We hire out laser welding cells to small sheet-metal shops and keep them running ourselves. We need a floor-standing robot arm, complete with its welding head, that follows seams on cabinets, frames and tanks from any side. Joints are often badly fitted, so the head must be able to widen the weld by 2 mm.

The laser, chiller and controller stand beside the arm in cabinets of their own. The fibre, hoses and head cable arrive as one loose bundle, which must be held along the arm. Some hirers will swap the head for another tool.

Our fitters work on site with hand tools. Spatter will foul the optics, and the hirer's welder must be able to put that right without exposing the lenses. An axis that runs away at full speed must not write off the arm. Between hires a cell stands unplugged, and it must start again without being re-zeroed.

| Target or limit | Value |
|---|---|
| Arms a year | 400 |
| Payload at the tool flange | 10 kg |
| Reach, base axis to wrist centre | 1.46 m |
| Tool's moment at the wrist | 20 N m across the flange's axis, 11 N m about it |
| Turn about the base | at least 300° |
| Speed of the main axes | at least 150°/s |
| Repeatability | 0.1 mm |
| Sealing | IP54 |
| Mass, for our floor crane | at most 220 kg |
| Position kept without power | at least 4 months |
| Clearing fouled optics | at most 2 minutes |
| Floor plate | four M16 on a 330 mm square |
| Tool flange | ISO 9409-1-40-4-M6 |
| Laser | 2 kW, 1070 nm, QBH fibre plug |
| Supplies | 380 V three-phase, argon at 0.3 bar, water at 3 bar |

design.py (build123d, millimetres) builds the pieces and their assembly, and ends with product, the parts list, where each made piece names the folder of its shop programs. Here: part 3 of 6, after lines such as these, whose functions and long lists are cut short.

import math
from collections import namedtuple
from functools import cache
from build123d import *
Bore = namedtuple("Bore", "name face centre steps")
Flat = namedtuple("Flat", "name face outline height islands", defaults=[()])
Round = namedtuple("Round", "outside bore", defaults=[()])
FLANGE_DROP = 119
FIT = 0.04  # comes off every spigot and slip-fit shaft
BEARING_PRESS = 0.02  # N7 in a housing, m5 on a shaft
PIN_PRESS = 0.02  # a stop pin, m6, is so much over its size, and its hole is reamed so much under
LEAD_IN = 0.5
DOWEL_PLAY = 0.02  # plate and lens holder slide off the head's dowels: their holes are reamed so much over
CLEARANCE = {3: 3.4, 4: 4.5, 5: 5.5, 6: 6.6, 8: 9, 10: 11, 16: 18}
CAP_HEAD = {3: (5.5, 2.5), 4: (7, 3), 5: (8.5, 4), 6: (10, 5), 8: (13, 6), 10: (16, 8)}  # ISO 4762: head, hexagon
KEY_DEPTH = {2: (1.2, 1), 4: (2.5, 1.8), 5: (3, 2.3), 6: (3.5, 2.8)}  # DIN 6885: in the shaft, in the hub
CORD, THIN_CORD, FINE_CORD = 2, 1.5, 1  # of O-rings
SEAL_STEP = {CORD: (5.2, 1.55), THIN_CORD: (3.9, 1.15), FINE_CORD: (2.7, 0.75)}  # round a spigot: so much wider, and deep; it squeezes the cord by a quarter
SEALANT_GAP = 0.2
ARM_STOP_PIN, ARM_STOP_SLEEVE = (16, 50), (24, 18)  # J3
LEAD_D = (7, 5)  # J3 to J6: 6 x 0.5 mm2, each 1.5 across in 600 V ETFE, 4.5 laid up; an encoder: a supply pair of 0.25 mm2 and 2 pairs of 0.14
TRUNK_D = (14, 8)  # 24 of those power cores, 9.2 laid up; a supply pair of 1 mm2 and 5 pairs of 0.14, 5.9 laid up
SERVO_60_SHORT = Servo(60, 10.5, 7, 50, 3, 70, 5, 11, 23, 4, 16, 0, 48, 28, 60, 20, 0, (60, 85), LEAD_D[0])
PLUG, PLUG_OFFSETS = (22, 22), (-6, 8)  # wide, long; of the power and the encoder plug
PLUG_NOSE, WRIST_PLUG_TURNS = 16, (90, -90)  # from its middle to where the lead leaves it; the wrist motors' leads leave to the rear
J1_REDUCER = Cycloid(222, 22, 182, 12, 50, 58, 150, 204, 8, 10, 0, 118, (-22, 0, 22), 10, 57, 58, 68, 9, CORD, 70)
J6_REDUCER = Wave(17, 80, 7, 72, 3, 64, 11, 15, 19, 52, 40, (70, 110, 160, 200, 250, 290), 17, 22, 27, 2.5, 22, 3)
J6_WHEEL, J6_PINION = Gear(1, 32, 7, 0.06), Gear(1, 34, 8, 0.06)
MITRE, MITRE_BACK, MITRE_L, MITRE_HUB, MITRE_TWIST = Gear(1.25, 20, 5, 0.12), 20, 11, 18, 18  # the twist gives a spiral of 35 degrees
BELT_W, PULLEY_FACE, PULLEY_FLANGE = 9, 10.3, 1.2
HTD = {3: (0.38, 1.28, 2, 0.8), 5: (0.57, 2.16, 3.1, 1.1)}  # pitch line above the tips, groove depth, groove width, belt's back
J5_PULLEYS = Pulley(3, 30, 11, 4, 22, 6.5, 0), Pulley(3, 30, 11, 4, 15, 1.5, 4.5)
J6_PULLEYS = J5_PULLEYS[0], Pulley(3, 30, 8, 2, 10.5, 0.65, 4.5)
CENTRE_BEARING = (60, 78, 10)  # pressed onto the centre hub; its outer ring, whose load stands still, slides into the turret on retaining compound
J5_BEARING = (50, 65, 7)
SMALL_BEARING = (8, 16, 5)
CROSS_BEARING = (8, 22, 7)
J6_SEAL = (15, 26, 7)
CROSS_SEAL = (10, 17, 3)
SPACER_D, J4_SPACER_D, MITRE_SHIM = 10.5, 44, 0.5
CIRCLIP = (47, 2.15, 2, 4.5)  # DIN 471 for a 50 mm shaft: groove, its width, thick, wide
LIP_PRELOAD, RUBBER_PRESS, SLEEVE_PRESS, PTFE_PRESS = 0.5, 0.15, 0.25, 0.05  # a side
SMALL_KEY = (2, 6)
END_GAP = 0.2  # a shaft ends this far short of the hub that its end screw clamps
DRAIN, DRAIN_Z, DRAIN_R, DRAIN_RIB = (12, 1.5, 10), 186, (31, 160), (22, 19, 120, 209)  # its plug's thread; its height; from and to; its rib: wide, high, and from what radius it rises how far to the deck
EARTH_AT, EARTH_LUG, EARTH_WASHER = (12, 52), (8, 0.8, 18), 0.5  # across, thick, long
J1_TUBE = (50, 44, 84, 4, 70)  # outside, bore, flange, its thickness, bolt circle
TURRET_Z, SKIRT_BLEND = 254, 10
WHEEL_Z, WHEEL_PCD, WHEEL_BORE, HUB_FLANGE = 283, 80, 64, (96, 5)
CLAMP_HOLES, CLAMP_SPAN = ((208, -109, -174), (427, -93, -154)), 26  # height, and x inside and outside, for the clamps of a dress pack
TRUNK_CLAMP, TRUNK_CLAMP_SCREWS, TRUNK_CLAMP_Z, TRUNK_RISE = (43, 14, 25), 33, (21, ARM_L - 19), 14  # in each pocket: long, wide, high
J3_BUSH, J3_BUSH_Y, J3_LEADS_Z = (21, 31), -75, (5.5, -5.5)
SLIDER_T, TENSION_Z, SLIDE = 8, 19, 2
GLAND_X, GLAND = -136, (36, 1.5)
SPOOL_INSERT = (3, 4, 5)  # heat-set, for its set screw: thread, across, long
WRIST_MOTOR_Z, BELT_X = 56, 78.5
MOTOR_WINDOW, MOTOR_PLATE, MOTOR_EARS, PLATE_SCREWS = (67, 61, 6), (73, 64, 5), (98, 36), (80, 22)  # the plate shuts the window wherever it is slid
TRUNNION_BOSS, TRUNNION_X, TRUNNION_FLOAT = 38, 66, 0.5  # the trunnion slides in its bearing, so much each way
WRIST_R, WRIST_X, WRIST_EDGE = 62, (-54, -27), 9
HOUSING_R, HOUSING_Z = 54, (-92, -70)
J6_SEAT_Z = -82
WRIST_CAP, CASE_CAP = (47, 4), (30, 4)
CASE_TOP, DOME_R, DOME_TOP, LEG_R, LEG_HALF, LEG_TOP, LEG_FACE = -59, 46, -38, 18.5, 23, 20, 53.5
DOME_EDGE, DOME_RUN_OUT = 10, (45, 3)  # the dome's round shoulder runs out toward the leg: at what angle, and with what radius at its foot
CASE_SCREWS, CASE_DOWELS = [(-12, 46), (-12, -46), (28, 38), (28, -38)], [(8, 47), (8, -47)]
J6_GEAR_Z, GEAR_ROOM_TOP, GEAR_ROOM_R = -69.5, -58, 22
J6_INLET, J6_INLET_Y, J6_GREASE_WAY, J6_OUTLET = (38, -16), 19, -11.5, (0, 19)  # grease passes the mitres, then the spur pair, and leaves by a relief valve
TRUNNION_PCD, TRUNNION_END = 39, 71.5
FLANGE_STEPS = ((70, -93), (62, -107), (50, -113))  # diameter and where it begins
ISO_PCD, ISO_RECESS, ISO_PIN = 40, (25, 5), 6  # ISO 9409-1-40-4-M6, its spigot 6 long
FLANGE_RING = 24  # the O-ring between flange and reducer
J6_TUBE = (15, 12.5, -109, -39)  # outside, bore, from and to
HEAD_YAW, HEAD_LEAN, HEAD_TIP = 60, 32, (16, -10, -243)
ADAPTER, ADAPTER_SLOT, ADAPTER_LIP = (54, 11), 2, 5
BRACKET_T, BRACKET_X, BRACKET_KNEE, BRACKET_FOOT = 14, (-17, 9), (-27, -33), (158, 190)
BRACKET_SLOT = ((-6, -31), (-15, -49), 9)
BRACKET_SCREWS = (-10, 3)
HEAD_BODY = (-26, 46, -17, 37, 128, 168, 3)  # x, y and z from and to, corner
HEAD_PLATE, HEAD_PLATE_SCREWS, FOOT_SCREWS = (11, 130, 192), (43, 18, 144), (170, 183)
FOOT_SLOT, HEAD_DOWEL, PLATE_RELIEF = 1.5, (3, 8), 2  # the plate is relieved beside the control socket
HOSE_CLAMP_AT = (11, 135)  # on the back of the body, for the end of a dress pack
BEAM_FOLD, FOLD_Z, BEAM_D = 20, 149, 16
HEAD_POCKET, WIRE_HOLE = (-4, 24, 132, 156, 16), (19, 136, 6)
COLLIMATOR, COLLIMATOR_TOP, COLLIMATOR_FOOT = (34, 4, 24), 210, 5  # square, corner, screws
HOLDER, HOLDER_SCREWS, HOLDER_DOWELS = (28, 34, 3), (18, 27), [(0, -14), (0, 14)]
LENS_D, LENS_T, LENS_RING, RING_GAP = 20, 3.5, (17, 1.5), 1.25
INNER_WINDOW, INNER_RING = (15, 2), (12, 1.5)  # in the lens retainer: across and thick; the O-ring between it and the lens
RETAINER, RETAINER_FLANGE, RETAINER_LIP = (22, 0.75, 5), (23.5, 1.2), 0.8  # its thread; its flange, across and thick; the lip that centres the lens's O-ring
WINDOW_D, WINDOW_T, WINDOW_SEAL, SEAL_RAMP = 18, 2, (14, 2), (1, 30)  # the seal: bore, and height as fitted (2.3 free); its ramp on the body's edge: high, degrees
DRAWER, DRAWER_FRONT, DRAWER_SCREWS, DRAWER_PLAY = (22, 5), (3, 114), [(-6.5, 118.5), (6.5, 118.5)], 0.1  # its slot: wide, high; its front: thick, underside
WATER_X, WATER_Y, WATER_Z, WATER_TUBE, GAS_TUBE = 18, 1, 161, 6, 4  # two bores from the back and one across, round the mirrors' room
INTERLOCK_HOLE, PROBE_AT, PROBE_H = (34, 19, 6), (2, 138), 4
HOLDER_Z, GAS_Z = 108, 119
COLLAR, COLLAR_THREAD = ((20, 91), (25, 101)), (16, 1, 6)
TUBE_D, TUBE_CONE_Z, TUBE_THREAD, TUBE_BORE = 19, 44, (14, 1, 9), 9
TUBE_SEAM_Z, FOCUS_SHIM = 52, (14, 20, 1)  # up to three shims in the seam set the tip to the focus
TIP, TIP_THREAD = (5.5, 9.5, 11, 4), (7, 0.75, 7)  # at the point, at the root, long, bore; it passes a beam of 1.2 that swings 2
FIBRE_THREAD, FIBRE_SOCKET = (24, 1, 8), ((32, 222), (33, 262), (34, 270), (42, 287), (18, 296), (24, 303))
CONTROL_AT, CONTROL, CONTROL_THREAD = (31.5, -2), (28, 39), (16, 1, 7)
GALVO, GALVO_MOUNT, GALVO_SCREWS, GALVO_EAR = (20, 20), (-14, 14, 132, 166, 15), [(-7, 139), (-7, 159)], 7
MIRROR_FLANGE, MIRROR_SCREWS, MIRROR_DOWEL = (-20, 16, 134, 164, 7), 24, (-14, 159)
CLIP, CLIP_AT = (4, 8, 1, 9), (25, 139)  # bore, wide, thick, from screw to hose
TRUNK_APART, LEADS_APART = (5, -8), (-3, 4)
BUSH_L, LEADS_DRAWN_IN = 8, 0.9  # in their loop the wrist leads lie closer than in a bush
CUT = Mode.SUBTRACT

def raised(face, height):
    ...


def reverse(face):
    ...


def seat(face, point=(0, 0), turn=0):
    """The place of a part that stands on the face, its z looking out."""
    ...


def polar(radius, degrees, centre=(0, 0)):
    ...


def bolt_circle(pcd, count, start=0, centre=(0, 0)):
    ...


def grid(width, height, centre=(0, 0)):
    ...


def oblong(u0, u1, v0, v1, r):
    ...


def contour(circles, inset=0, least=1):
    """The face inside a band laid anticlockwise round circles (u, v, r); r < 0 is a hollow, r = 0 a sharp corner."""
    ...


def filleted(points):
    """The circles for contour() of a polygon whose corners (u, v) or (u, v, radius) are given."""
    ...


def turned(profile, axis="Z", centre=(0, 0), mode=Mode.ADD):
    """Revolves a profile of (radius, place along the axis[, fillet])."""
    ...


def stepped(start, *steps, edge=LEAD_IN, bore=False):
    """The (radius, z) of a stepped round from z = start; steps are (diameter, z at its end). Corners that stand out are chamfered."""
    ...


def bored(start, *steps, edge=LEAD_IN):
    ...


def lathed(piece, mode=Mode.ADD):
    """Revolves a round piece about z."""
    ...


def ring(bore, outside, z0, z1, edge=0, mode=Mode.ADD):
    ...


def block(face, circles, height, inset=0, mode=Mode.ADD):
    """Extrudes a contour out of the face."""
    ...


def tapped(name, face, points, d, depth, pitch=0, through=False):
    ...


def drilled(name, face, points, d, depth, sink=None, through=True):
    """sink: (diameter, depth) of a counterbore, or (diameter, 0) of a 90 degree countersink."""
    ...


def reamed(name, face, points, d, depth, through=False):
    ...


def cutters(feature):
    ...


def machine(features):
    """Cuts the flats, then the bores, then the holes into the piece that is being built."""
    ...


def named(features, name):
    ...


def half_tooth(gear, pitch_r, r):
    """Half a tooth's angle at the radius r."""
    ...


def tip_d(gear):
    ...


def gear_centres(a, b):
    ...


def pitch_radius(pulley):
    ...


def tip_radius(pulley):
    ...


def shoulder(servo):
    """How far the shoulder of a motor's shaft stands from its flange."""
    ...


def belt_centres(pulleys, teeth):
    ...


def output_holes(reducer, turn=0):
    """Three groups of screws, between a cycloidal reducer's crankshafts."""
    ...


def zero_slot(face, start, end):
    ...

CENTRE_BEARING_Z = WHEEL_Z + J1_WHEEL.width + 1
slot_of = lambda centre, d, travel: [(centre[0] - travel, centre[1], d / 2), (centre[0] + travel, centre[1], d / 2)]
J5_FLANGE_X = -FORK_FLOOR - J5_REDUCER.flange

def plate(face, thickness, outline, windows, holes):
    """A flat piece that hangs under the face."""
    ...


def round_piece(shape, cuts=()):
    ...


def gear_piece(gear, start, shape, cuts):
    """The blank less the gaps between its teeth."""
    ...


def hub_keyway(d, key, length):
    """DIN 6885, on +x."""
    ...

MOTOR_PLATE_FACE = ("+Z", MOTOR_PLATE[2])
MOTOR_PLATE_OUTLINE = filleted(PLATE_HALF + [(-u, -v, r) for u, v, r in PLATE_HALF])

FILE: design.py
MOTOR_PLATE_WINDOWS = [[(0, 0, SERVO_60_SHORT.pilot / 2 + 0.1)], *(slot_of(p, CLEARANCE[4], SLIDE) for p in grid(*PLATE_SCREWS))]
MOTOR_PLATE_HOLES = [tapped("motor screws", MOTOR_PLATE_FACE, bolt_circle(SERVO_60_SHORT.pcd, 4, 45), 5, MOTOR_PLATE[2], through=True)]


@cache
def make_motor_plate():
    return plate(MOTOR_PLATE_FACE, MOTOR_PLATE[2], MOTOR_PLATE_OUTLINE, MOTOR_PLATE_WINDOWS, MOTOR_PLATE_HOLES)


# ======== Pieces of the wrist

LEG_X = gear_centres(J6_WHEEL, J6_PINION)
LEG_CORNERS = [(LEG_FACE - 2, s * (LEG_HALF - 2), 2) for s in (-1, 1)]
case_outline = lambda r, half: [(0, 0, r), *LEG_CORNERS, (0, 0, r), *((WRIST_X[1] + SEALANT_GAP + 2, s * half, 2) for s in (1, -1))]
CASE_LEVELS = [(case_outline(HOUSING_R, HOUSING_R - 7.5), CASE_TOP), (case_outline(DOME_R, DOME_R - 9), DOME_TOP), ([(LEG_X, 0, LEG_R), *LEG_CORNERS], LEG_TOP)]
CASE_SOLE = ("-Z", HOUSING_Z[1])
PINION_Z = (J6_GEAR_Z, J6_GEAR_Z + J6_PINION.width)

PINION_BEARINGS = (GEAR_ROOM_TOP + 1, -MITRE_BACK - MITRE_SHIM - SMALL_BEARING[2])  # where each begins
SMALL_SEAT, CROSS_SEAT, TRUNNION_JOURNAL = SMALL_BEARING[1] - BEARING_PRESS / 2, CROSS_BEARING[1] - BEARING_PRESS / 2, J5_BEARING[0] - FIT / 2
TRUNNION_PILOT = (29, 3)
TRUNNION_SCREWS = [polar(TRUNNION_PCD / 2, a) for a in (0, 45, 135, 180, 225, 315)]
GEAR_CASE_CUTS = [
    Flat("gear room", ("-Z", GEAR_ROOM_TOP), [(0, 0, GEAR_ROOM_R)], GEAR_ROOM_TOP - HOUSING_Z[1] + 1),
    Flat("pinion room", ("-Z", PINION_Z[1] + 1), [(LEG_X, 0, tip_d(J6_PINION) / 2 + 0.75)], J6_PINION.width + 3),
    Bore("lower bearing", ("-Z", PINION_Z[1] + 1), (LEG_X, 0), [(SMALL_SEAT, PINION_BEARINGS[0] + SMALL_BEARING[2] - PINION_Z[1] - 1, LEAD_IN)]),
    Bore("mitre room", ("+Z", LEG_TOP), (LEG_X, 0), [(*CASE_CAP, LEAD_IN), (CASE_CAP[0] - 1, LEG_TOP + MITRE_BACK + 1), (SMALL_SEAT, LEG_TOP - PINION_BEARINGS[1], LEAD_IN)]),
    drilled("pinion shaft", ("-Z", PINION_Z[1] + 1), [(LEG_X, 0)], SMALL_BEARING[1] - 2.5, PINION_BEARINGS[1] - PINION_Z[1] - 1),
    Bore("tube seal", ("+Z", DOME_TOP), (0, 0), [(J6_SEAL[1], J6_SEAL[2] + 0.5, LEAD_IN), (J6_TUBE[0] + 3, DOME_TOP - GEAR_ROOM_TOP + 1)]),
    Bore("trunnion", ("+X", LEG_FACE), (0, 0), [(TRUNNION_PILOT[0], LEG_FACE - LEG_X - 3, LEAD_IN)]),
    tapped("trunnion screws", ("+X", LEG_FACE), TRUNNION_SCREWS, 3, 6),
    Bore("nipple seat", ("+Y", LEG_HALF), J6_INLET, [(11, LEG_HALF - J6_INLET_Y)]),
    tapped("J6 grease inlet", ("+Y", J6_INLET_Y), [J6_INLET], 6, 7, through=True),
    drilled("grease way", ("-Z", PINION_Z[1] + 1), [(LEG_X, J6_GREASE_WAY)], 4, -MITRE_BACK - PINION_Z[1] - 2),
    tapped("grease outlet", ("+Z", DOME_TOP), [J6_OUTLET], 6, 8, through=DOME_TOP - GEAR_ROOM_TOP + 1),
    tapped("case screws", CASE_SOLE, CASE_SCREWS, 4, 7.2),
    reamed("dowels", CASE_SOLE, CASE_DOWELS, 4, 6)]


def make_gear_case():
    with BuildPart() as case:
        for outline, top in CASE_LEVELS:
            block(("+Z", HOUSING_Z[1]), outline, top - HOUSING_Z[1])
        angle, foot = DOME_RUN_OUT
        with BuildSketch(Plane.XZ.shift_origin((0, 0, DOME_TOP))) as corner:
            Rectangle(DOME_EDGE + foot, DOME_EDGE, align=(Align.MAX, Align.MAX))
            with Locations((-DOME_EDGE - foot, -DOME_EDGE)):
                Circle(DOME_EDGE, mode=CUT)
        start, end = (Rot(0, 0, side * angle) * Pos(DOME_R + foot, 0, 0) for side in (1, -1))
        revolve(start * corner.sketch, Axis.Z, 360 - 2 * angle, mode=CUT)
        for place in (start, end):
            revolve(place * corner.sketch, Axis(place.position, (0, 0, 1)), mode=CUT)
        machine(GEAR_CASE_CUTS)
    return case.part


# Along the J5 axis, z runs as x does in the wrist. A lip seal between the two bearings runs on the cross shaft's own collar, and keeps the grease from the belt.
CROSS_BEARINGS = (LEG_X + MITRE_BACK + MITRE_SHIM, TRUNNION_END - CROSS_BEARING[2])
CROSS_COLLAR = (CROSS_BEARINGS[0] + CROSS_BEARING[2], CROSS_BEARINGS[1])
TRUNNION_START = LEG_FACE - TRUNNION_PILOT[1]
TRUNNION_OUTSIDE = stepped(TRUNNION_START, (TRUNNION_PILOT[0] - FIT, LEG_FACE), (J5_BEARING[0] + 4, TRUNNION_X - J5_BEARING[2] - TRUNNION_FLOAT), (TRUNNION_JOURNAL, TRUNNION_END))
CIRCLIP_X = TRUNNION_X + TRUNNION_FLOAT
CIRCLIP_GROOVE = [(d / 2, CIRCLIP_X + z) for d, z in ((TRUNNION_JOURNAL, 0), (CIRCLIP[0], 0), CIRCLIP[:2], (TRUNNION_JOURNAL, CIRCLIP[1]))]
TRUNNION_SHAPE = Round(TRUNNION_OUTSIDE[:-2] + CIRCLIP_GROOVE + TRUNNION_OUTSIDE[-2:],
                       bored(TRUNNION_START, (CROSS_BEARING[1] + 2.5, CROSS_BEARINGS[0]), (CROSS_SEAT, CROSS_COLLAR[0]), (CROSS_SEAL[1], CROSS_COLLAR[1]), (CROSS_SEAT, TRUNNION_END), edge=0.3))
TRUNNION_CUTS = [drilled("screws", ("+Z", TRUNNION_END), TRUNNION_SCREWS, CLEARANCE[3], TRUNNION_END - LEG_FACE, (6.5, 7))]


def make_trunnion():
    return round_piece(TRUNNION_SHAPE, TRUNNION_CUTS)


def shaft_keyway(d, middle):
    """DIN 6885, form A, on +x."""
    wide, long = SMALL_KEY
    return Flat("keyway", ("+X", d / 2 - KEY_DEPTH[wide][0]), [(0, middle + s * (long - wide) / 2, wide / 2) for s in (-1, 1)], wide)


PULLEY_END = BELT_X + PULLEY_FACE / 2 + PULLEY_FLANGE
PULLEY_FLOOR = PULLEY_END - J6_PULLEYS[1].recess
SHAFT_D = SMALL_BEARING[0] - FIT / 2
CROSS_HEAD = LEG_X + MITRE_BACK - MITRE_L
CROSS_KEYS = (TRUNNION_START - SMALL_KEY[1] / 2 - LEAD_IN, (TRUNNION_END + PULLEY_FLOOR) / 2)
CROSS_SHAFT_SHAPE = Round(stepped(CROSS_HEAD + END_GAP, (SHAFT_D, CROSS_COLLAR[0]), (CROSS_SEAL[0] - FIT, CROSS_COLLAR[1]), (SHAFT_D, PULLEY_FLOOR - END_GAP), edge=0.3))
CROSS_SHAFT_CUTS = [*(shaft_keyway(SMALL_BEARING[0], z) for z in CROSS_KEYS),
                    *(tapped("end screw", face, [(0, 0)], 3, 8) for face in (("+Z", PULLEY_FLOOR - END_GAP), ("-Z", CROSS_HEAD + END_GAP)))]


def make_cross_shaft():
    return round_piece(CROSS_SHAFT_SHAPE, CROSS_SHAFT_CUTS)


MITRE_TOP = MITRE_L - MITRE_BACK
PINION_KEY = MITRE_TOP - MITRE_L / 2
PINION_SHAFT_SHAPE = Round([(tip_d(J6_PINION) / 2, PINION_Z[0]), (tip_d(J6_PINION) / 2, PINION_Z[1]), (SPACER_D / 2, PINION_Z[1]),
                            *stepped(PINION_Z[1], (SPACER_D, PINION_BEARINGS[0]), (SHAFT_D, MITRE_TOP - END_GAP), edge=0.3)[2:]])
PINION_SHAFT_CUTS = [shaft_keyway(SMALL_BEARING[0], PINION_KEY), tapped("end screw", ("+Z", MITRE_TOP - END_GAP), [(0, 0)], 3, 8)]


def make_pinion_shaft():
    return gear_piece(J6_PINION, PINION_Z[0], PINION_SHAFT_SHAPE, PINION_SHAFT_CUTS)


J6_GEAR_SHAPE = Round(stepped(0, (tip_d(J6_WHEEL), J6_WHEEL.width), edge=0), bored(0, (J6_REDUCER.in_d, 1), (J6_REDUCER.bore, J6_WHEEL.width), edge=0.3))
J6_GEAR_CUTS = [drilled("screws", ("+Z", J6_WHEEL.width), bolt_circle(J6_REDUCER.in_pcd, 6), CLEARANCE[3], J6_WHEEL.width - 1)]


def make_j6_gear():
    return gear_piece(J6_WHEEL, 0, J6_GEAR_SHAPE, J6_GEAR_CUTS)


# The tool flange and its tube stand on the flange's face.
FLANGE_TOP = FLANGE_DROP + FLANGE_STEPS[0][1]
FLANGE_SEAT = FLANGE_DROP + J6_SEAT_Z - J6_REDUCER.out_z
J6_TUBE_Z = (FLANGE_DROP + J6_TUBE[2], FLANGE_DROP + J6_TUBE[3])
TOOL_FLANGE_SHAPE = Round(stepped(0, *((d - FIT * (d == FLANGE_STEPS[-1][0]), FLANGE_DROP + z) for d, z in FLANGE_STEPS[::-1])),
                          bored(0, ISO_RECESS, (J6_TUBE[1], J6_TUBE_Z[0]), (J6_TUBE[0], FLANGE_SEAT - SEAL_STEP[THIN_CORD][1]), (FLANGE_RING + 2 * THIN_CORD, FLANGE_SEAT),
                                (J6_REDUCER.out_d, FLANGE_SEAT + 3), (J6_REDUCER.body + 1, FLANGE_TOP), edge=0.3))
TOOL_FLANGE_CUTS = [drilled("output screws", ("-Z", 0), [polar(J6_REDUCER.out_pcd / 2, a) for a in J6_REDUCER.out_angles], CLEARANCE[4], FLANGE_SEAT, (7.5, FLANGE_SEAT - 6)),
                    tapped("tool screws", ("-Z", 0), bolt_circle(ISO_PCD, 4, 45), 6, 9), reamed("pin", ("-Z", 0), [(ISO_PCD / 2, 0)], ISO_PIN, 7),
                    zero_slot(("-Z", FLANGE_SEAT + 1), *(polar(FLANGE_STEPS[0][0] / 2 + r, 90 - HEAD_YAW) for r in (-1, 4)))]


def make_tool_flange():
    return round_piece(TOOL_FLANGE_SHAPE, TOOL_FLANGE_CUTS)


J6_TUBE_SHAPE = Round(stepped(J6_TUBE_Z[0], (J6_TUBE[0] - FIT, J6_TUBE_Z[1]), edge=0.3), bored(J6_TUBE_Z[0], (J6_TUBE[1], J6_TUBE_Z[1]), edge=0.3))


def make_j6_tube():
    return round_piece(J6_TUBE_SHAPE)


# ======== Laser head. The adapter and the bracket hang from the flange's face.

BRACKET_TOP = ADAPTER_SLOT - ADAPTER[1]
ADAPTER_SHAPE = Round(stepped(-ADAPTER[1], (ADAPTER[0], ADAPTER_LIP)), bored(-ADAPTER[1], (0, 0), (FLANGE_STEPS[-1][0], ADAPTER_LIP), edge=0.3))
ADAPTER_CUTS = [Flat("bracket slot", ("-Z", BRACKET_TOP), oblong(-ADAPTER[0], ADAPTER[0], -BRACKET_T / 2 - 0.05, BRACKET_T / 2 + 0.05, 0), ADAPTER_SLOT + 1),
                drilled("flange screws", ("-Z", -ADAPTER[1]), bolt_circle(ISO_PCD, 4, 45), CLEARANCE[6], ADAPTER[1], (11, 6.5)),
                drilled("bracket screws", ("+Z", 0), [(x, 0) for x in BRACKET_SCREWS], CLEARANCE[5], -BRACKET_TOP, (9.5, 5.5)),
                reamed("pin", ("+Z", 0), [(ISO_PCD / 2, 0)], ISO_PIN, -BRACKET_TOP, through=True)]


def make_head_adapter():
    return round_piece(ADAPTER_SHAPE, ADAPTER_CUTS)


HEAD_IN_BRACKET = Pos(HEAD_TIP) * Rot(0, -HEAD_LEAN, 0)
HEAD_MID = (HEAD_BODY[2] + HEAD_BODY[3]) / 2
HEAD_PLATE_FACE = ("+X", HEAD_BODY[1] + HEAD_PLATE[0])
FOOT_FACE = raised(HEAD_PLATE_FACE, -FOOT_SLOT)
FOOT_CORNERS = [tuple((HEAD_IN_BRACKET * Pos(FOOT_FACE[1], 0, z)).position)[::2] for z in BRACKET_FOOT]
BRACKET_OUTLINE = filleted([(BRACKET_X[0], BRACKET_TOP), (BRACKET_X[1], BRACKET_TOP), (BRACKET_X[1], BRACKET_KNEE[1], 26), *FOOT_CORNERS, (BRACKET_X[0], BRACKET_KNEE[0], 14)])
BRACKET_WINDOW = [(*p, BRACKET_SLOT[2] / 2) for p in BRACKET_SLOT[:2]]
BRACKET_HOLES = [tapped("adapter screws", ("+Z", BRACKET_TOP), [(x, 0) for x in BRACKET_SCREWS], 5, 10)]
FOOT_HOLES = tapped("foot screws", ("-X", FOOT_FACE[1]), [(HEAD_MID, z) for z in FOOT_SCREWS], 5, 9)  # in the head's frame


def make_head_bracket():
    with BuildPart() as bracket:
        add(plate(("+Y", BRACKET_T / 2), BRACKET_T, BRACKET_OUTLINE, [BRACKET_WINDOW], BRACKET_HOLES))
        add([HEAD_IN_BRACKET * cutter for cutter in cutters(FOOT_HOLES)], mode=CUT)
    return bracket.part


BODY_SCREWS = grid(*HEAD_PLATE_SCREWS[:2], (HEAD_MID, HEAD_PLATE_SCREWS[2]))
HEAD_PLATE_OUTLINE = oblong(*HEAD_BODY[2:4], *HEAD_PLATE[1:], 4)
BODY_DOWELS = [(y, HEAD_PLATE_SCREWS[2]) for y, _ in BODY_SCREWS[:2]]
HEAD_PLATE_CUTS = [drilled("body screws", HEAD_PLATE_FACE, BODY_SCREWS, CLEARANCE[4], HEAD_PLATE[0], (7.5, 5)),
                   drilled("foot screws", ("-X", HEAD_BODY[1]), FOOT_HOLES.points, CLEARANCE[5], HEAD_PLATE[0], (9.5, 5.5)),
                   reamed("dowels", ("-X", HEAD_BODY[1]), BODY_DOWELS, HEAD_DOWEL[0] + DOWEL_PLAY, HEAD_DOWEL[1] / 2),
                   Flat("bracket slot", FOOT_FACE, oblong(HEAD_MID - BRACKET_T / 2 - FIT, HEAD_MID + BRACKET_T / 2 + FIT, BRACKET_FOOT[0] - 6, HEAD_PLATE[2] + 10, 5.5), FOOT_SLOT + 1),
                   Flat("relief", ("-X", HEAD_BODY[1] + PLATE_RELIEF), oblong(HEAD_BODY[2] - 10, HEAD_BODY[3] + 10, HEAD_BODY[5] - 4, HEAD_PLATE[2] + 10, 6), PLATE_RELIEF + 1)]


def make_head_plate():
    return plate(HEAD_PLATE_FACE, HEAD_PLATE[0], HEAD_PLATE_OUTLINE, [], HEAD_PLATE_CUTS)


# The beam comes down the collimator, is swung toward -y by the galvo's mirror, and is folded down the nozzle by the fixed one.
BODY_TOP, BODY_SOLE, GALVO_FACE, MIRROR_FACE = ("+Z", HEAD_BODY[5]), ("-Z", HEAD_BODY[4]), ("-X", HEAD_BODY[0]), ("-Y", HEAD_BODY[2])
HEAD_BODY_OUTLINE = oblong(*HEAD_BODY[:4], HEAD_BODY[6])
RETAINER_FACE = raised(BODY_SOLE, -RETAINER_FLANGE[1])
RETAINER_TOP, RAMP_L = RETAINER_FACE[1] + RETAINER[2], SEAL_RAMP[0] / math.tan(math.radians(SEAL_RAMP[1]))
HEAD_BODY_CUTS = [
    Flat("wiring pocket", ("+X", HEAD_BODY[1] - HEAD_POCKET[4]), oblong(*HEAD_POCKET[:4], 4.5), HEAD_POCKET[4] + 1),
    Bore("beam in", BODY_TOP, (0, BEAM_FOLD), [(BEAM_D - 2, HEAD_BODY[5] - FOLD_Z)]),
    Bore("beam across", MIRROR_FACE, (0, FOLD_Z), [(BEAM_D, BEAM_FOLD - HEAD_BODY[2] + BEAM_D / 2 + 1, 0.3)]),
    Bore("galvo", GALVO_FACE, (BEAM_FOLD, FOLD_Z), [(BEAM_D - 1, -HEAD_BODY[0], 0.3)]),
    Bore("focus lens", BODY_SOLE, (0, 0), [(RETAINER_FLANGE[0] + 0.1, RETAINER_FLANGE[1]), (LENS_D, RETAINER_TOP + RING_GAP + LENS_T - HEAD_BODY[4], 0.2), (BEAM_D - 2, FOLD_Z - HEAD_BODY[4])]),
    tapped("lens retainer", RETAINER_FACE, [(0, 0)], RETAINER[0], RETAINER[2] + 1.2, RETAINER[1], through=RETAINER[2] + 2.4),
    tapped("hose clamp screws", ("+Y", HEAD_BODY[3]), bolt_circle(CLAMP_SPAN, 2, 0, HOSE_CLAMP_AT), 4, 7.5),
    tapped("water ports", ("+Y", HEAD_BODY[3]), [(s * WATER_X, WATER_Z) for s in (-1, 1)], 5, 6, through=HEAD_BODY[3] - WATER_Y + 2),
    tapped("water way", GALVO_FACE, [(WATER_Y, WATER_Z)], 5, 6.6, through=WATER_X - HEAD_BODY[0] + 1),
    drilled("interlock lead", BODY_TOP, [INTERLOCK_HOLE[:2]], INTERLOCK_HOLE[2], HEAD_BODY[5] - HEAD_POCKET[3] + 2),
    tapped("probe", ("+X", HEAD_BODY[1] - HEAD_POCKET[4]), [PROBE_AT], 3, 6),
    *(reamed(name, face, points, HEAD_DOWEL[0], HEAD_DOWEL[1] / 2) for name, face, points in (
        ("mirror dowel", MIRROR_FACE, [MIRROR_DOWEL]), ("holder dowels", BODY_SOLE, HOLDER_DOWELS), ("plate dowels", ("+X", HEAD_BODY[1]), BODY_DOWELS))),
    drilled("galvo leads", GALVO_FACE, [WIRE_HOLE[:2]], WIRE_HOLE[2], HEAD_BODY[1] - HEAD_BODY[0] - HEAD_POCKET[4]),
    tapped("control socket", BODY_TOP, [CONTROL_AT], CONTROL_THREAD[0], CONTROL_THREAD[2] + 2, CONTROL_THREAD[1], through=HEAD_BODY[5] - HEAD_POCKET[3] + 3),
    tapped("collimator screws", BODY_TOP, grid(COLLIMATOR[2], COLLIMATOR[2], (0, BEAM_FOLD)), 3, 6),
    tapped("holder screws", BODY_SOLE, grid(*HOLDER_SCREWS), 3, 6),
    tapped("galvo screws", GALVO_FACE, GALVO_SCREWS, 3, 6),
    tapped("mirror screws", MIRROR_FACE, [(s * MIRROR_SCREWS / 2, FOLD_Z) for s in (-1, 1)], 3, 6),
    tapped("clip screw", MIRROR_FACE, [CLIP_AT], 3, 6),
    tapped("plate screws", ("+X", HEAD_BODY[1]), BODY_SCREWS, 4, 7.5)]


def make_head_body():
    x, z = HEAD_BODY[0], HEAD_BODY[4]
    with BuildPart() as body:
        add(plate(BODY_TOP, HEAD_BODY[5] - z, HEAD_BODY_OUTLINE, [], HEAD_BODY_CUTS))
        block(("+Y", HEAD_BODY[2]), filleted([(x, z), (x + RAMP_L, z), (x, z + SEAL_RAMP[0])]), HEAD_BODY[3] - HEAD_BODY[2], mode=CUT)  # it leads the window's seal in
    return body.part


COLLIMATOR_OUTLINE = filleted([(*polar(math.hypot(COLLIMATOR[0] / 2, v), turn + math.degrees(math.atan2(v, COLLIMATOR[0] / 2)), (0, BEAM_FOLD)),)
                               for turn in range(0, 360, 90) for v in (COLLIMATOR[1] - COLLIMATOR[0] / 2, COLLIMATOR[0] / 2 - COLLIMATOR[1])])
COLLIMATOR_FOOT_OUTLINE = [(*corner, 1) for corner in grid(COLLIMATOR[0] - 2, COLLIMATOR[0] - 2, (0, BEAM_FOLD))]
HOLDER_OUTLINE = oblong(-HOLDER[0] / 2, HOLDER[0] / 2, -HOLDER[1] / 2, HOLDER[1] / 2, HOLDER[2])
COLLIMATOR_L, HOLDER_L = COLLIMATOR_TOP - HEAD_BODY[5], HEAD_BODY[4] - HOLDER_Z
COLLIMATOR_CUTS = [Bore("lens", ("-Z", HEAD_BODY[5]), (0, BEAM_FOLD), [(LENS_D, LENS_T + RING_GAP, 0.3)]),
                   drilled("beam", ("-Z", HEAD_BODY[5]), [(0, BEAM_FOLD)], BEAM_D, COLLIMATOR_L),
                   tapped("fibre socket", ("+Z", COLLIMATOR_TOP), [(0, BEAM_FOLD)], FIBRE_THREAD[0], FIBRE_THREAD[2] + 2, FIBRE_THREAD[1]),
                   drilled("screws", ("+Z", COLLIMATOR_TOP), named(HEAD_BODY_CUTS, "collimator screws").points, CLEARANCE[3], COLLIMATOR_L, (6, 12))]


def make_collimator_block():
    with BuildPart() as collimator:
        block(BODY_TOP, COLLIMATOR_OUTLINE, COLLIMATOR_L)
        block(BODY_TOP, COLLIMATOR_FOOT_OUTLINE, COLLIMATOR_FOOT)
        machine(COLLIMATOR_CUTS)
    return collimator.part


DRAWER_FACE, DRAWER_Z = ("-X", -HOLDER[0] / 2), HEAD_BODY[4] - DRAWER[1]
HOLDER_CUTS = [Flat("drawer slot", ("+Z", DRAWER_Z), oblong(-HOLDER[0], DRAWER[0] / 2, -DRAWER[0] / 2, DRAWER[0] / 2, 4.5), DRAWER[1] + 1),
               tapped("drawer screws", DRAWER_FACE, DRAWER_SCREWS, 3, 6),
               reamed("dowels", reverse(BODY_SOLE), HOLDER_DOWELS, HEAD_DOWEL[0] + DOWEL_PLAY, HEAD_DOWEL[1] / 2),
               tapped("collar", ("-Z", HOLDER_Z), [(0, 0)], COLLAR_THREAD[0], COLLAR_THREAD[2] + 1.5, COLLAR_THREAD[1], through=HOLDER_L),
               drilled("screws", ("-Z", HOLDER_Z), named(HEAD_BODY_CUTS, "holder screws").points, CLEARANCE[3], HOLDER_L),
               tapped("gas", ("+X", HOLDER[0] / 2), [(0, GAS_Z)], 5, 5, through=HOLDER[0] / 2 - 5)]


def make_lens_holder():
    return plate(("+Z", HEAD_BODY[4]), HOLDER_L, HOLDER_OUTLINE, [], HOLDER_CUTS)


# The window lies in a drawer, under a spring-loaded PTFE seal that is pressed into the same bore. A ramp squeezes the seal by 0.3 as the drawer goes in.
# It seals on the lens retainer, whose flange is screwed down on a shoulder, flush with the body's sole; the retainer's own window keeps the lens shut in when the drawer is pulled.
DRAWER_HALF, DRAWER_TOP, DRAWER_OUT = (DRAWER[0] - DRAWER_PLAY) / 2, HEAD_BODY[4] - DRAWER_PLAY, raised(DRAWER_FACE, DRAWER_FRONT[0])
WINDOW_Z = HEAD_BODY[4] - WINDOW_SEAL[1] - WINDOW_T
DRAWER_FRONT_OUTLINE = oblong(DRAWER_OUT[1], DRAWER_FACE[1], -DRAWER_HALF, DRAWER_HALF, 1)
DRAWER_OUTLINE = filleted([(DRAWER_OUT[1], -DRAWER_HALF, 1), (DRAWER_HALF, -DRAWER_HALF, 5), (DRAWER_HALF, DRAWER_HALF, 5), (DRAWER_OUT[1], DRAWER_HALF, 1)])
DRAWER_CUTS = [Bore("window", ("+Z", DRAWER_TOP), (0, 0), [(WINDOW_D, DRAWER_TOP - WINDOW_Z, 0.3), (BEAM_D - 2, DRAWER[1] + 0.5)]),
               drilled("screws", DRAWER_OUT, DRAWER_SCREWS, CLEARANCE[3], DRAWER_FRONT[0])]


def make_window_drawer():
    with BuildPart() as drawer:
        block(("+Z", DRAWER_Z), DRAWER_OUTLINE, DRAWER_TOP - DRAWER_Z)
        block(("-Z", DRAWER_Z), DRAWER_FRONT_OUTLINE, DRAWER_Z - DRAWER_FRONT[1])
        machine(DRAWER_CUTS)
    return drawer.part


def stud(thread, start):
    """A male thread that rises from a shoulder at start, with its relief."""
    d, pitch, length = thread
    root = d / 2 - 0.7 * pitch
    return [(root, start), (root, start + 2 * pitch), (d / 2, start + 2 * pitch), (d / 2, start + length - 0.7 * pitch), (root, start + length)]


def socket(thread, start):
    """A female thread that runs up from start, then its core hole."""
    d, pitch, length = thread
    return [(d / 2, start), (d / 2, start + length + 1.5 * pitch), ((d - pitch) / 2, start + length + 1.5 * pitch), ((d - pitch) / 2, start + length + 4 * pitch)]


RETAINER_SHAPE = Round([*stepped(BODY_SOLE[1], (RETAINER_FLANGE[0], RETAINER_FACE[1]), edge=0.1), *stud(RETAINER, RETAINER_FACE[1]),
                        (LENS_RING[0] / 2, RETAINER_TOP), *stepped(RETAINER_TOP, (LENS_RING[0], RETAINER_TOP + RETAINER_LIP), edge=0.2)[2:]],
                       bored(BODY_SOLE[1], (INNER_RING[0], RETAINER_TOP - INNER_WINDOW[1]), (INNER_WINDOW[0], RETAINER_TOP + RETAINER_LIP), edge=0.3))
RETAINER_CUTS = [drilled("spanner", BODY_SOLE, bolt_circle((WINDOW_D + RETAINER_FLANGE[0]) / 2, 2, 90), 1.2, 0.8, through=False)]
COLLAR_Z = COLLAR[0][1]
COLLAR_SHAPE = Round([(COLLAR[0][0] / 2, COLLAR_Z), (COLLAR[1][0] / 2, COLLAR[1][1]), (COLLAR[1][0] / 2, HOLDER_Z), *stud(COLLAR_THREAD, HOLDER_Z)],
                     [*socket(TUBE_THREAD, COLLAR_Z), (TUBE_BORE / 2, COLLAR_Z + TUBE_THREAD[2] + 4 * TUBE_THREAD[1]), (TUBE_BORE / 2, HOLDER_Z + COLLAR_THREAD[2])])
TUBE_Z = TUBE_SEAM_Z + FOCUS_SHIM[2]
NOZZLE_SHAPE = Round([(TUBE_D / 2 - LEAD_IN, TUBE_Z), (TUBE_D / 2, TUBE_Z + LEAD_IN), (TUBE_D / 2, COLLAR_Z), *stud(TUBE_THREAD, COLLAR_Z)],
                     [*socket(TUBE_THREAD, TUBE_Z), (TUBE_BORE / 2, TUBE_Z + TUBE_THREAD[2] + 4 * TUBE_THREAD[1]), (TUBE_BORE / 2, COLLAR_Z + TUBE_THREAD[2])])
CONE_SHAPE = Round([(TIP[1] / 2, TIP[2]), (TUBE_D / 2, TUBE_CONE_Z), (TUBE_D / 2, TUBE_SEAM_Z), *stud(TUBE_THREAD, TUBE_SEAM_Z)],
                   [*socket(TIP_THREAD, TIP[2])[:3], ((TIP_THREAD[0] - TIP_THREAD[1]) / 2, TUBE_SEAM_Z + TUBE_THREAD[2])])
TIP_SHAPE = Round([(TIP[0] / 2, 0), (TIP[1] / 2, TIP[2]), *stud(TIP_THREAD, TIP[2])], [(TIP[3] / 2, 0), (TIP[3] / 2, TIP[2] + TIP_THREAD[2])])


def make_lens_retainer():
    return round_piece(RETAINER_SHAPE, RETAINER_CUTS)


def make_collar():
    return round_piece(COLLAR_SHAPE)


def make_nozzle_tube():
    return round_piece(NOZZLE_SHAPE)


def make_nozzle_cone():
    return round_piece(CONE_SHAPE)


def make_nozzle_tip():
    return round_piece(TIP_SHAPE)


# ======== Bought: servo motors. The shaft points along z from the flange's face; the plugs are on +y.


def servo_outline(size, notch):
    """A square frame, its corners notched to let a driver reach the flange's screws."""
    h, n = size / 2, size / 2 - notch
    return filleted([(*polar(math.hypot(u, v), turn + math.degrees(math.atan2(v, u))), r) for turn in range(0, 360, 90) for u, v, r in ((h, n, 1.5), (n, n, notch * 0.5), (n, h, 1.5))])


def key_on(d, key, z0, z1):
    """A parallel key in its shaft, on +x."""
    block(("+X", 0), [(0, z0 + key / 2, key / 2), (0, z1 - key / 2, key / 2)], d / 2 + key - KEY_DEPTH[key][0])


@cache
def make_stator(servo):
    half = servo.frame / 2
    with BuildPart() as stator:
        block(("-Z", 0), oblong(-half, half, -half, half, servo.frame / 16), servo.flange)
        block(("-Z", -servo.flange), servo_outline(servo.frame - 1, servo.notch - 0.5), servo.stator - servo.flange)
        ring(0, servo.pilot - FIT, 0, servo.pilot_h)
        if servo.ribs:
            with BuildSketch(Plane.XY.offset(-servo.flange - 3)) as grooves:
                with PolarLocations(half - 0.2, 4), GridLocations(0, 9.5, 1, servo.ribs):
                    Rectangle(5, 5, rotation=45)
            extrude(grooves.sketch, servo.flange + 3 - servo.stator, mode=CUT)
        lathed(Round(stepped(-servo.stator, (servo.shaft + 3.06, 8 - servo.stator), (0.55 * servo.frame, -servo.flange - 4), (servo.shaft + 3.06, servo.pilot_h), edge=0)), CUT)
        machine([drilled("screws", ("+Z", 0), bolt_circle(servo.pcd, 4, 45), CLEARANCE[servo.screw], servo.flange - 0.5)])
    return stator.part


def rotor_cuts(servo):
    return [tapped("end", ("+Z", servo.shaft_l), [(0, 0)], servo.end_tap, 3 * servo.end_tap)] if servo.end_tap else []


@cache
def make_rotor(servo):
    disc, tail = -servo.stator - servo.brake / 2, -servo.stator - servo.brake - servo.cap_l / 2
    with BuildPart() as rotor:  # from the encoder's disc, past the brake's disc and the magnets, to the shaft
        lathed(Round(stepped(tail, (0.5 * servo.cap, tail + 1.5), (servo.shaft + 3, disc - 1.5), (0.6 * servo.frame, disc + 1.5), (servo.shaft + 3, 10 - servo.stator),
                             (0.55 * servo.frame - 1.5, -servo.flange - 6), (servo.shaft + 3, shoulder(servo)), (servo.shaft, servo.shaft_l), edge=0.4)))
        key_on(servo.shaft, servo.key, servo.shaft_l - 2 - servo.key_l, servo.shaft_l - 2)
        machine(rotor_cuts(servo))
    return rotor.part


@cache
def make_brake(servo):
    disc = -servo.stator - servo.brake / 2
    with BuildPart() as brake:
        block(("-Z", -servo.stator), servo_outline(servo.frame, servo.notch), servo.brake)
        lathed(Round(stepped(-servo.stator - servo.brake, (servo.shaft + 5, disc - 1.8), (0.6 * servo.frame + 2, disc + 1.8), (servo.shaft + 5, -servo.stator), edge=0)), CUT)
    return brake.part


@cache
def make_encoder(servo):
    start = -servo.stator - servo.brake
    with BuildPart() as encoder:
        block(("-Z", start), servo_outline(servo.cap, min(servo.notch, servo.cap / 5)), servo.cap_l)
        ring(0, 0.5 * servo.cap + 4, start - servo.cap_l / 2 - 3, start, mode=CUT)
        machine([drilled("cover screws", ("-Z", start - servo.cap_l), [polar(servo.cap * 0.53, a + s) for a, s in ((0, 32), (180, 32), (0, -32), (180, -32))], servo.cap / 16, 2)])
    return encoder.part


def lead_height(servo):
    """Of the lead above its plug's seat."""
    return servo.lead / 2 + 2.5


@cache
def make_motor_plug(servo):
    """Keyed, with a latch; its lead leaves along -y."""
    with BuildPart() as plug:
        block(("+Z", 0), oblong(-PLUG[0] / 2, PLUG[0] / 2, -PLUG[1] / 2, PLUG[1] / 2, 2), 3)
        block(("+Z", 3), oblong(-PLUG[0] / 2 + 2, PLUG[0] / 2 - 2, -PLUG[1] / 2 + 1, PLUG[1] / 2 - 1, 2), servo.lead + 1)
        block(("-Y", -PLUG[1] / 2 + 1), [(0, lead_height(servo), servo.lead / 2 + 1)], PLUG_NOSE - PLUG[1] / 2 + 1)
        block(("+Z", 3), oblong(-3, 3, PLUG[1] / 2 - 2, PLUG[1] / 2 + 1, 0.5), 6)
    return plug.part


def plug_places(servo, turn=0):
    """Power and brake first, then the encoder. Those of a wrist motor are turned, and pull off through the belly."""
    if turn:
        return [seat(("+Y", servo.frame / 2), (0, -z), turn) for z in servo.plugs]
    return [seat(("+Y", servo.frame / 2 - 0.5 * (servo.plugs[0] < servo.stator)), (PLUG_OFFSETS[0], -servo.plugs[0])),
            seat(("+Y", servo.cap / 2), (PLUG_OFFSETS[1], -servo.plugs[1]), 90 * (servo.cap < servo.frame))]


# ======== Bought: cycloidal reducers. z runs from the seat of the case toward the output


def race_width(reducer):
    return round(reducer.body / 14)


def disc_places(reducer):
    start, end = race_width(reducer) - reducer.spigot, reducer.nose - 7 - race_width(reducer)
    return [start + 1, (start + end) / 2 + 0.25], (end - start) / 2 - 1.25


def crank_places(reducer):
    return bolt_circle(2 * reducer.crank_r, 3, 60)


def posts(reducer):
    holes, count = output_holes(reducer), len(reducer.out_angles)
    return [[(*p, 0.75 * reducer.out_screw) for p in holes[k * count : (k + 1) * count]] for k in range(3)]


def make_cycloid_case(reducer, turn=0):
    with BuildPart() as case:
        lathed(Round(stepped(-reducer.spigot, (reducer.body - FIT, 0), (reducer.od, reducer.flange), (reducer.body, reducer.nose), edge=1), bored(-reducer.spigot, (reducer.body - 12, reducer.nose), edge=0)))
        machine([drilled("screws", ("+Z", reducer.flange), bolt_circle(reducer.pcd, reducer.count, turn), CLEARANCE[reducer.screw], reducer.flange, (CAP_HEAD[reducer.screw][0] + 1, reducer.sink) if reducer.sink else None)])
    return case.part


def carrier_cuts(reducer):
    return [tapped("output", ("+Z", reducer.out_z), output_holes(reducer), reducer.out_screw, 2 * reducer.out_screw)]


def make_carrier(reducer):
    inner = race_width(reducer) - reducer.spigot
    outer = reducer.nose - 7 - race_width(reducer)
    with BuildPart() as carrier:
        ring(reducer.bore, reducer.out_d - FIT, -reducer.spigot, inner)
        ring(reducer.bore, reducer.out_d - FIT, outer, reducer.out_z, 0.5)
        for post in posts(reducer):
            block(("+Z", inner), post, outer - inner)
        machine([*carrier_cuts(reducer), drilled("crankshafts", ("-Z", -reducer.spigot), crank_places(reducer), reducer.planet_t + 5, reducer.spigot + reducer.nose - 8)])
    return carrier.part


@cache
def make_main_bearing(reducer):
    with BuildPart() as bearing:
        ring(reducer.out_d, reducer.body - 12, 0, race_width(reducer), 0.5)
    return bearing.part


def main_bearing_places(reducer):
    return [Pos(0, 0, z) for z in (-reducer.spigot, reducer.nose - 7 - race_width(reducer))]


@cache
def make_cycloid_disc(reducer):
    thick = disc_places(reducer)[1]
    with BuildPart() as disc:
        ring(reducer.bore + 2, reducer.body - 14, 0, thick)
        for window in posts(reducer) + [[(*p, reducer.planet_t / 2 + 5.5)] for p in crank_places(reducer)]:
            block(("+Z", 0), window, thick, -1.5 * (len(window) > 1), CUT)
    return disc.part


@cache
def make_crankshaft(reducer):
    """With its planet gear."""
    (first, second), thick = disc_places(reducer)
    with BuildPart() as crank:
        lathed(Round(stepped(-reducer.spigot - 1 - reducer.planet_t, (2 * reducer.crank_r - reducer.sun - 0.4, -reducer.spigot - 1), (reducer.planet_t + 5, first),
                             (reducer.planet_t + 11, second + thick), (reducer.planet_t + 5, reducer.nose - 8), edge=0)))
    return crank.part

def make_lip_seal(shaft, outside, width, preload=LIP_PRELOAD):
    """Its open side, with the lip, looks along z."""
    r = shaft / 2 - preload
    h = outside / 2 + RUBBER_PRESS - r
    with BuildPart() as seal:
        turned([(r + a * h, b * width) for a, b in ((0.25, 0), (0.93, 0), (1, 0.1), (1, 1), (0.75, 1), (0.75, 0.3), (0.4, 0.3), (0.4, 0.95), (0.25, 0.95), (0, 0.72), (0.22, 0.3))])
    return seal.part


def make_output_seal(reducer):
    return make_lip_seal(reducer.out_d - FIT, reducer.body - 12, 6)


def input_gear_length(reducer, motor_gap):
    return motor_gap - reducer.spigot


def make_input_gear(reducer, servo, motor_gap):
    """In the motor's frame; its end screw draws it onto the end of the shaft."""
    with BuildPart() as gear:
        lathed(Round(stepped(shoulder(servo) + 3, (servo.shaft + 12, servo.shaft_l + 2), (reducer.sun, input_gear_length(reducer, motor_gap))),
                     bored(shoulder(servo) + 3, (servo.shaft, servo.shaft_l), (CLEARANCE[servo.end_tap], input_gear_length(reducer, motor_gap)))))
        machine([hub_keyway(servo.shaft, servo.key, servo.shaft_l - 2)])
    return gear.part


CENTRE_HUB_CUTS = [tapped("gear screws", ("+Z", WHEEL_Z), bolt_circle(WHEEL_PCD, 8), 5, HUB_FLANGE[1], through=True)]


def make_centre_hub():
    """The hollow sun gear of J1, as it stands in the robot."""
    start = TURRET_Z + J1_REDUCER.spigot
    return round_piece(Round(stepped(start - 10, (J1_REDUCER.bore - 0.06, start + 0.5), (J1_REDUCER.sun, WHEEL_Z - HUB_FLANGE[1]), (HUB_FLANGE[0], WHEEL_Z), (WHEEL_BORE - FIT, CENTRE_BEARING_Z),
                                     (CENTRE_BEARING[0], CENTRE_BEARING_Z + CENTRE_BEARING[2])), bored(start - 10, (J1_TUBE[0] + 2, CENTRE_BEARING_Z + CENTRE_BEARING[2]))), CENTRE_HUB_CUTS)


# ======== Bought: strain wave reducers. z runs from the flange toward the output.

ROLLER_W, WAVE_SEAL_W = 9, 3


def roller_start(wave):
    return wave.nose - WAVE_SEAL_W - ROLLER_W


def make_wave_housing(wave, turn=0):
    """With the circular spline."""
    with BuildPart() as housing:
        lathed(Round(stepped(-wave.depth, (wave.body - FIT, 0), (wave.od, wave.flange), (wave.body - FIT, wave.nose)),
                     bored(-wave.depth, (wave.in_d + 0.06, 3 - wave.depth), (wave.out_d - 5.6, roller_start(wave) - 1), (wave.out_d + 2, roller_start(wave)), (wave.body - 4, wave.nose), edge=0)))
        machine([drilled("screws", ("+Z", wave.flange), bolt_circle(wave.pcd, 12, turn), CLEARANCE[wave.screw], wave.flange - 0.5)])
    return housing.part


def make_crossed_roller(wave):
    with BuildPart() as bearing:
        ring(wave.out_d, wave.body - 4, roller_start(wave), roller_start(wave) + ROLLER_W, 0.3)
    return bearing.part


def make_wave_seal(wave):
    return make_lip_seal(wave.out_d - FIT, wave.body - 4, WAVE_SEAL_W - 0.5)


def flexspline_cuts(wave):
    return [tapped("output", ("+Z", wave.out_z), [polar(wave.out_pcd / 2, a) for a in wave.out_angles], 4, 8)]


def make_flexspline(wave):
    """The cup, with the output flange."""
    floor = roller_start(wave)
    return round_piece(Round(stepped(4 - wave.depth, (wave.out_d - 6, floor), (wave.out_d - FIT, wave.out_z), edge=0.2),
                             bored(4 - wave.depth, (wave.out_d - 7.6, floor), (wave.shaft + 0.06, floor + 5), (wave.bore, wave.out_z), edge=0)), flexspline_cuts(wave))


J5_INPUT_END = -J5_FLANGE_X - PULLEY_FLOOR + END_GAP


def generator_cuts(wave):
    if wave.bore:
        return [tapped("input", ("-Z", -wave.depth - wave.in_l), bolt_circle(wave.in_pcd, 6), wave.in_screw, 2 * wave.in_screw)]
    return [tapped("input", ("-Z", J5_INPUT_END), [(0, 0)], wave.in_screw, 9)]


def make_wave_generator(wave):
    face, end = -wave.depth - wave.in_l, roller_start(wave) + 4.5
    with BuildPart() as generator:
        lathed(Round(stepped(face, (wave.in_d - FIT / 2, 4.5 - wave.depth), (wave.out_d - 8, 12 - wave.depth), (wave.shaft, end), edge=0.3), bored(face, (wave.bore, end))))
        if not wave.bore:
            ring(0, J5_PULLEYS[1].bore, J5_INPUT_END, face)
            key_on(J5_PULLEYS[1].bore, J5_PULLEYS[1].key, J5_INPUT_END + 0.5, face - 0.5)
        machine(generator_cuts(wave))
    return generator.part


# ======== Bought: belts, pulleys and mitre gears


def pulley_start(pulley):
    return -PULLEY_FACE / 2 - PULLEY_FLANGE - pulley.hub_l


def set_screw_hole(pulley):
    """A pulley on a motor has a set screw beside its keyway; a driven one has a recess for its end screw."""
    return [] if pulley.recess else [tapped("set screw", ("+Y", pulley.hub / 2), [(0, pulley_start(pulley) + pulley.hub_l / 2)], int(pulley.hub_l / 2), pulley.hub / 2, through=True)]


def make_pulley(pulley):
    """The middle of the belt is at z = 0, and a groove on +x."""
    tip, (_, depth, width, _) = tip_radius(pulley), HTD[pulley.pitch]
    step, half, end = 360 / pulley.teeth, math.degrees(width / 2 / tip), PULLEY_FACE / 2 + PULLEY_FLANGE
    with BuildPart() as wheel:
        ring(0, 2 * tip + 4, PULLEY_FACE / 2, end)
        lathed(Round(stepped(pulley_start(pulley), (pulley.hub, -end), (2 * tip + 4, -PULLEY_FACE / 2), edge=0)))
        with BuildSketch() as teeth:
            Polygon(*(polar(r, k * step + a) for k in range(pulley.teeth) for r, a in ((tip, -half), (tip - depth, -0.65 * half), (tip - depth, 0.65 * half), (tip, half))), align=None)
        extrude(teeth.sketch, PULLEY_FACE / 2, both=True)
        ring(0, pulley.bore, pulley_start(pulley), end, mode=CUT)
        add(Pos(0, 0, pulley_start(pulley)) * cutters(hub_keyway(pulley.bore, pulley.key, end - pulley_start(pulley)))[0], mode=CUT)
        if pulley.recess:
            ring(0, pulley.bore + 6, end - pulley.recess, end, mode=CUT)
        machine(set_screw_hole(pulley))
    return wheel.part


def make_belt(pulleys, teeth):
    """Round the driven pulley at the origin and the motor's on +x."""
    pitch, centres = pulleys[0].pitch, belt_centres(pulleys, teeth)
    (motor, driven), (land, depth, width, back) = map(pitch_radius, pulleys), HTD[pitch]
    lean = math.asin((driven - motor) / centres)
    wrap, run = driven * (math.pi / 2 + lean), centres * math.cos(lean)

    def at(s, out):
        """s along the upper half of the pitch line, from the back of the driven pulley."""
        angle = math.pi - min(s, wrap) / driven - max(s - wrap - run, 0) / motor
        share = min(max(s - wrap, 0), run) / run
        return polar(driven + (motor - driven) * share + out, math.degrees(angle), (centres * share, 0))

    form = ((0.25 * width, -land - 0.88 * depth), (0.45 * width, -land), (pitch - 0.45 * width, -land), (pitch - 0.25 * width, -land - 0.88 * depth))
    upper = [at(k * pitch + s, out) for k in range(teeth // 2) for s, out in form]
    with BuildPart() as belt:
        with BuildSketch() as loop:
            add(contour([(0, 0, driven + back), (centres, 0, motor + back)]))
            Polygon(*[(x, -y) for x, y in upper], *upper[::-1], align=None, mode=CUT)
        extrude(Pos(0, 0, -BELT_W / 2) * loop.sketch, BELT_W, dir=(0, 0, 1))
    return belt.part


@cache
def make_mitre_gear(hand):
    """Its back is at z = 0, the apex of its cone on the axis; the heel of a tooth and the keyway lie on +x."""
    pitch_r, apex = MITRE.module * MITRE.teeth / 2, Vector(0, 0, MITRE_BACK)
    cone = pitch_r * math.sqrt(2)
    heel = lambda rise, across=0: Vector(pitch_r + rise / math.sqrt(2), across, MITRE_BACK - pitch_r + rise / math.sqrt(2))
    toe = lambda point, share=1: apex + (point - apex) * (1 - share * MITRE.width / cone)
    flank = [(rise, (cone + rise) * math.radians(half_tooth(MITRE, cone, cone + rise))) for rise in (-1.6 * MITRE.module, -0.6 * MITRE.module, 0.1 * MITRE.module, MITRE.module)]
    section = [heel(rise, -across) for rise, across in flank] + [heel(*point) for point in flank[::-1]]
    tooth = Solid.make_loft([Wire.make_polygon([toe(point, share).rotate(Axis.Z, hand * share * MITRE_TWIST) for point in section]) for share in (0, 0.5, 1)])
    root, back = heel(-1.25 * MITRE.module) + Vector(0.15, 0, -0.15), heel(-3.5) + Vector(0.15, 0, -0.15)
    with BuildPart() as gear:
        turned([(0, 0), (MITRE_HUB / 2, 0), (MITRE_HUB / 2, back.Z), (back.X, back.Z), (root.X, root.Z), (toe(root).X - 0.3, toe(root).Z + 0.3), (SPACER_D / 2 + 1.5, MITRE_L), (0, MITRE_L)])
        add([Rot(0, 0, k * 360 / MITRE.teeth) * tooth for k in range(MITRE.teeth)])
        ring(0, SMALL_BEARING[0], 0, MITRE_L, mode=CUT)
        machine([hub_keyway(SMALL_BEARING[0], SMALL_KEY[0], MITRE_L)])
    return gear.part


# ======== Bought: standard parts


@cache
def make_ring(bore, outside, thick, edge=0):
    """Washers, spacers, pins, windows and the rings of bearings."""
    with BuildPart() as piece:
        ring(bore, outside, 0, thick, edge)
    return piece.part


def make_spool_insert():
    with BuildPart() as insert:
        ring(*SPOOL_INSERT[:2], -SPOOL_INSERT[2], 0)
    return insert.part


def make_arm_stop_pin():
    return make_ring(0, ARM_STOP_PIN[0] + PIN_PRESS, ARM_STOP_PIN[1], 1)


def make_sleeve(pin, sleeve):
    return make_ring(pin[0] - 2 * SLEEVE_PRESS, *sleeve, 0.5)


def make_spacer(length):
    return make_ring(SMALL_BEARING[0], SPACER_D, length)


def make_inner_ring(bearing):
    return make_ring(bearing[0], bearing[0] + 0.325 * (bearing[1] - bearing[0]), bearing[2], 0.2)


def make_outer_ring(bearing):
    return make_ring(bearing[0] + 0.325 * (bearing[1] - bearing[0]) + 0.1, bearing[1], bearing[2], 0.3)


def hexagon(across, z0, z1, mode=Mode.ADD):
    block(("+Z", z0), [(*p, 0) for p in bolt_circle(across / math.cos(math.radians(30)), 6)], z1 - z0, mode=mode)


@cache
def make_screw(d, length, standard):
    head, socket_size = CAP_HEAD[d]
    top = d if standard == "ISO4762" else 0
    shank = [(0, -length), (0.39 * d, -length), (d / 2, 0.11 * d - length)]
    heads = {"ISO4762": [(d / 2, 0), (head / 2, 0), (head / 2, 0.9 * d), (head / 2 - 0.1 * d, d)], "ISO10642": [(d / 2, -0.62 * d), (1.12 * d, 0)], "ISO4026": [(d / 2, 0)]}
    with BuildPart() as screw:
        turned([*shank, *heads[standard], (0, top)])
        hexagon(socket_size if top else 0.5 * d + 0.5 * (standard == "ISO10642"), top - 0.55 * d, top, CUT)
    return screw.part


@cache
def make_o_ring(bore, cord):
    with BuildPart() as seal:
        Torus((bore + cord) / 2, cord / 2)
    return seal.part


def make_end_cap(d, thick):
    return round_piece(Round(stepped(0, (d + 2 * RUBBER_PRESS, thick)), bored(0, (d - 4, thick - 1.5), (0, thick), edge=0)))


def make_circlip():
    groove, _, thick, wide = CIRCLIP
    eyes = [polar((groove + wide) / 2 + 0.6, side * 9) for side in (-1, 1)]
    with BuildPart() as circlip:
        block(("+Z", 0), [(-1, 0, groove / 2 + wide - 1)], thick)
        for eye in eyes:
            block(("+Z", 0), [(*eye, 3.2)], thick)
        ring(0, groove, 0, thick, mode=CUT)
        block(("+Z", 0), oblong(0, groove, -1.5, 1.5, 0), thick, mode=CUT)
        machine([drilled("eyes", ("+Z", thick), eyes, 2.5, thick)])
    return circlip.part


@cache
def make_bush(d, *cables):
    """Split rubber, squeezed into a bore; it grips cables (x, y, across)."""
    return round_piece(Round(stepped(0, (d, BUSH_L))), [drilled("cable", ("+Z", BUSH_L), [(x, y)], across, BUSH_L) for x, y, across in cables])


def make_j3_bush():
    outline = oblong(-J3_BUSH[0] / 2, J3_BUSH[0] / 2, -J3_BUSH[1] / 2, J3_BUSH[1] / 2, 1.5)
    return plate(("+Z", BUSH_L), BUSH_L, outline, [], [drilled("lead", ("+Z", BUSH_L), [(0, -z)], d, BUSH_L) for z, d in zip(J3_LEADS_Z, LEAD_D)])


@cache
def make_trunk_clamp():
    """Its two halves, drawn shut on the cables, which run along y."""
    long, wide, high = TRUNK_CLAMP
    holes = [drilled("screws", ("+Z", high), [(s * TRUNK_CLAMP_SCREWS / 2, 0) for s in (-1, 1)], CLEARANCE[4], high),
             *(drilled("cable", ("+Y", wide / 2), [(apart, TRUNK_RISE)], d, wide) for d, apart in zip(TRUNK_D, TRUNK_APART))]
    return plate(("+Z", high), high, oblong(-long / 2, long / 2, -wide / 2, wide / 2, 3), [], holes)


def make_earth_lug():
    """Its crimp barrel lies along -x."""
    across, thick, long = EARTH_LUG
    with BuildPart() as lug:
        block(("+Z", 0), [(0, 0, across / 2), (-across, 0, 2)], thick)
        block(("-X", -across), [(0, 2.5, 2.5)], long - across)
        ring(0, 4.3, 0, thick, mode=CUT)
    return lug.part


@cache
def make_small_key():
    with BuildPart() as key:
        block(("+Z", 0), shaft_keyway(0, 0).outline, SMALL_KEY[0])
    return key.part


@cache
def make_grease_nipple():
    """DIN 71412 A, M6."""
    with BuildPart() as nipple:
        turned([(0, -5.5), (3, -5.5), (3, 1), (2.2, 3), (2, 6), (3.25, 8), (2, 10.5), (0, 10.5)])
        hexagon(7, 0, 3)
    return nipple.part


@cache
def make_screw_plug():
    """DIN 908, M8 x 1."""
    with BuildPart() as plug:
        lathed(Round(stepped(-8, (8, 0), (12, 3), edge=0.4)))
        hexagon(4, -1, 3, CUT)
    return plug.part


def make_gland():
    """With an insert for two cables."""
    with BuildPart() as gland:
        lathed(Round(stepped(-9, (GLAND[0], 0), (40, 32), edge=2)))
        hexagon(41, 0, 7)
        hexagon(41, 12, 25)
        machine([drilled("cable", ("+Z", 32), [(0, -apart)], d + 0.4, 41) for d, apart in zip(TRUNK_D, TRUNK_APART)])
    return gland.part


@cache
def make_fitting(tube):
    """Push-in, M5."""
    with BuildPart() as fitting:
        lathed(Round(stepped(-4, (5, 0), (tube + 5, 14), (tube + 1.5, 15), (tube + 4.5, 16), edge=0.3)))
        hexagon(tube + 6, 0, 4)
        lathed(Round(stepped(-4, (2.5, 3), (tube, 16), edge=0)), CUT)
    return fitting.part


def make_drain_plug():
    """DIN 906; it stands flush."""
    with BuildPart() as plug:
        ring(0, DRAIN[0], -DRAIN[2], 0, 0.8)
        hexagon(6, -5, 0, CUT)
    return plug.part
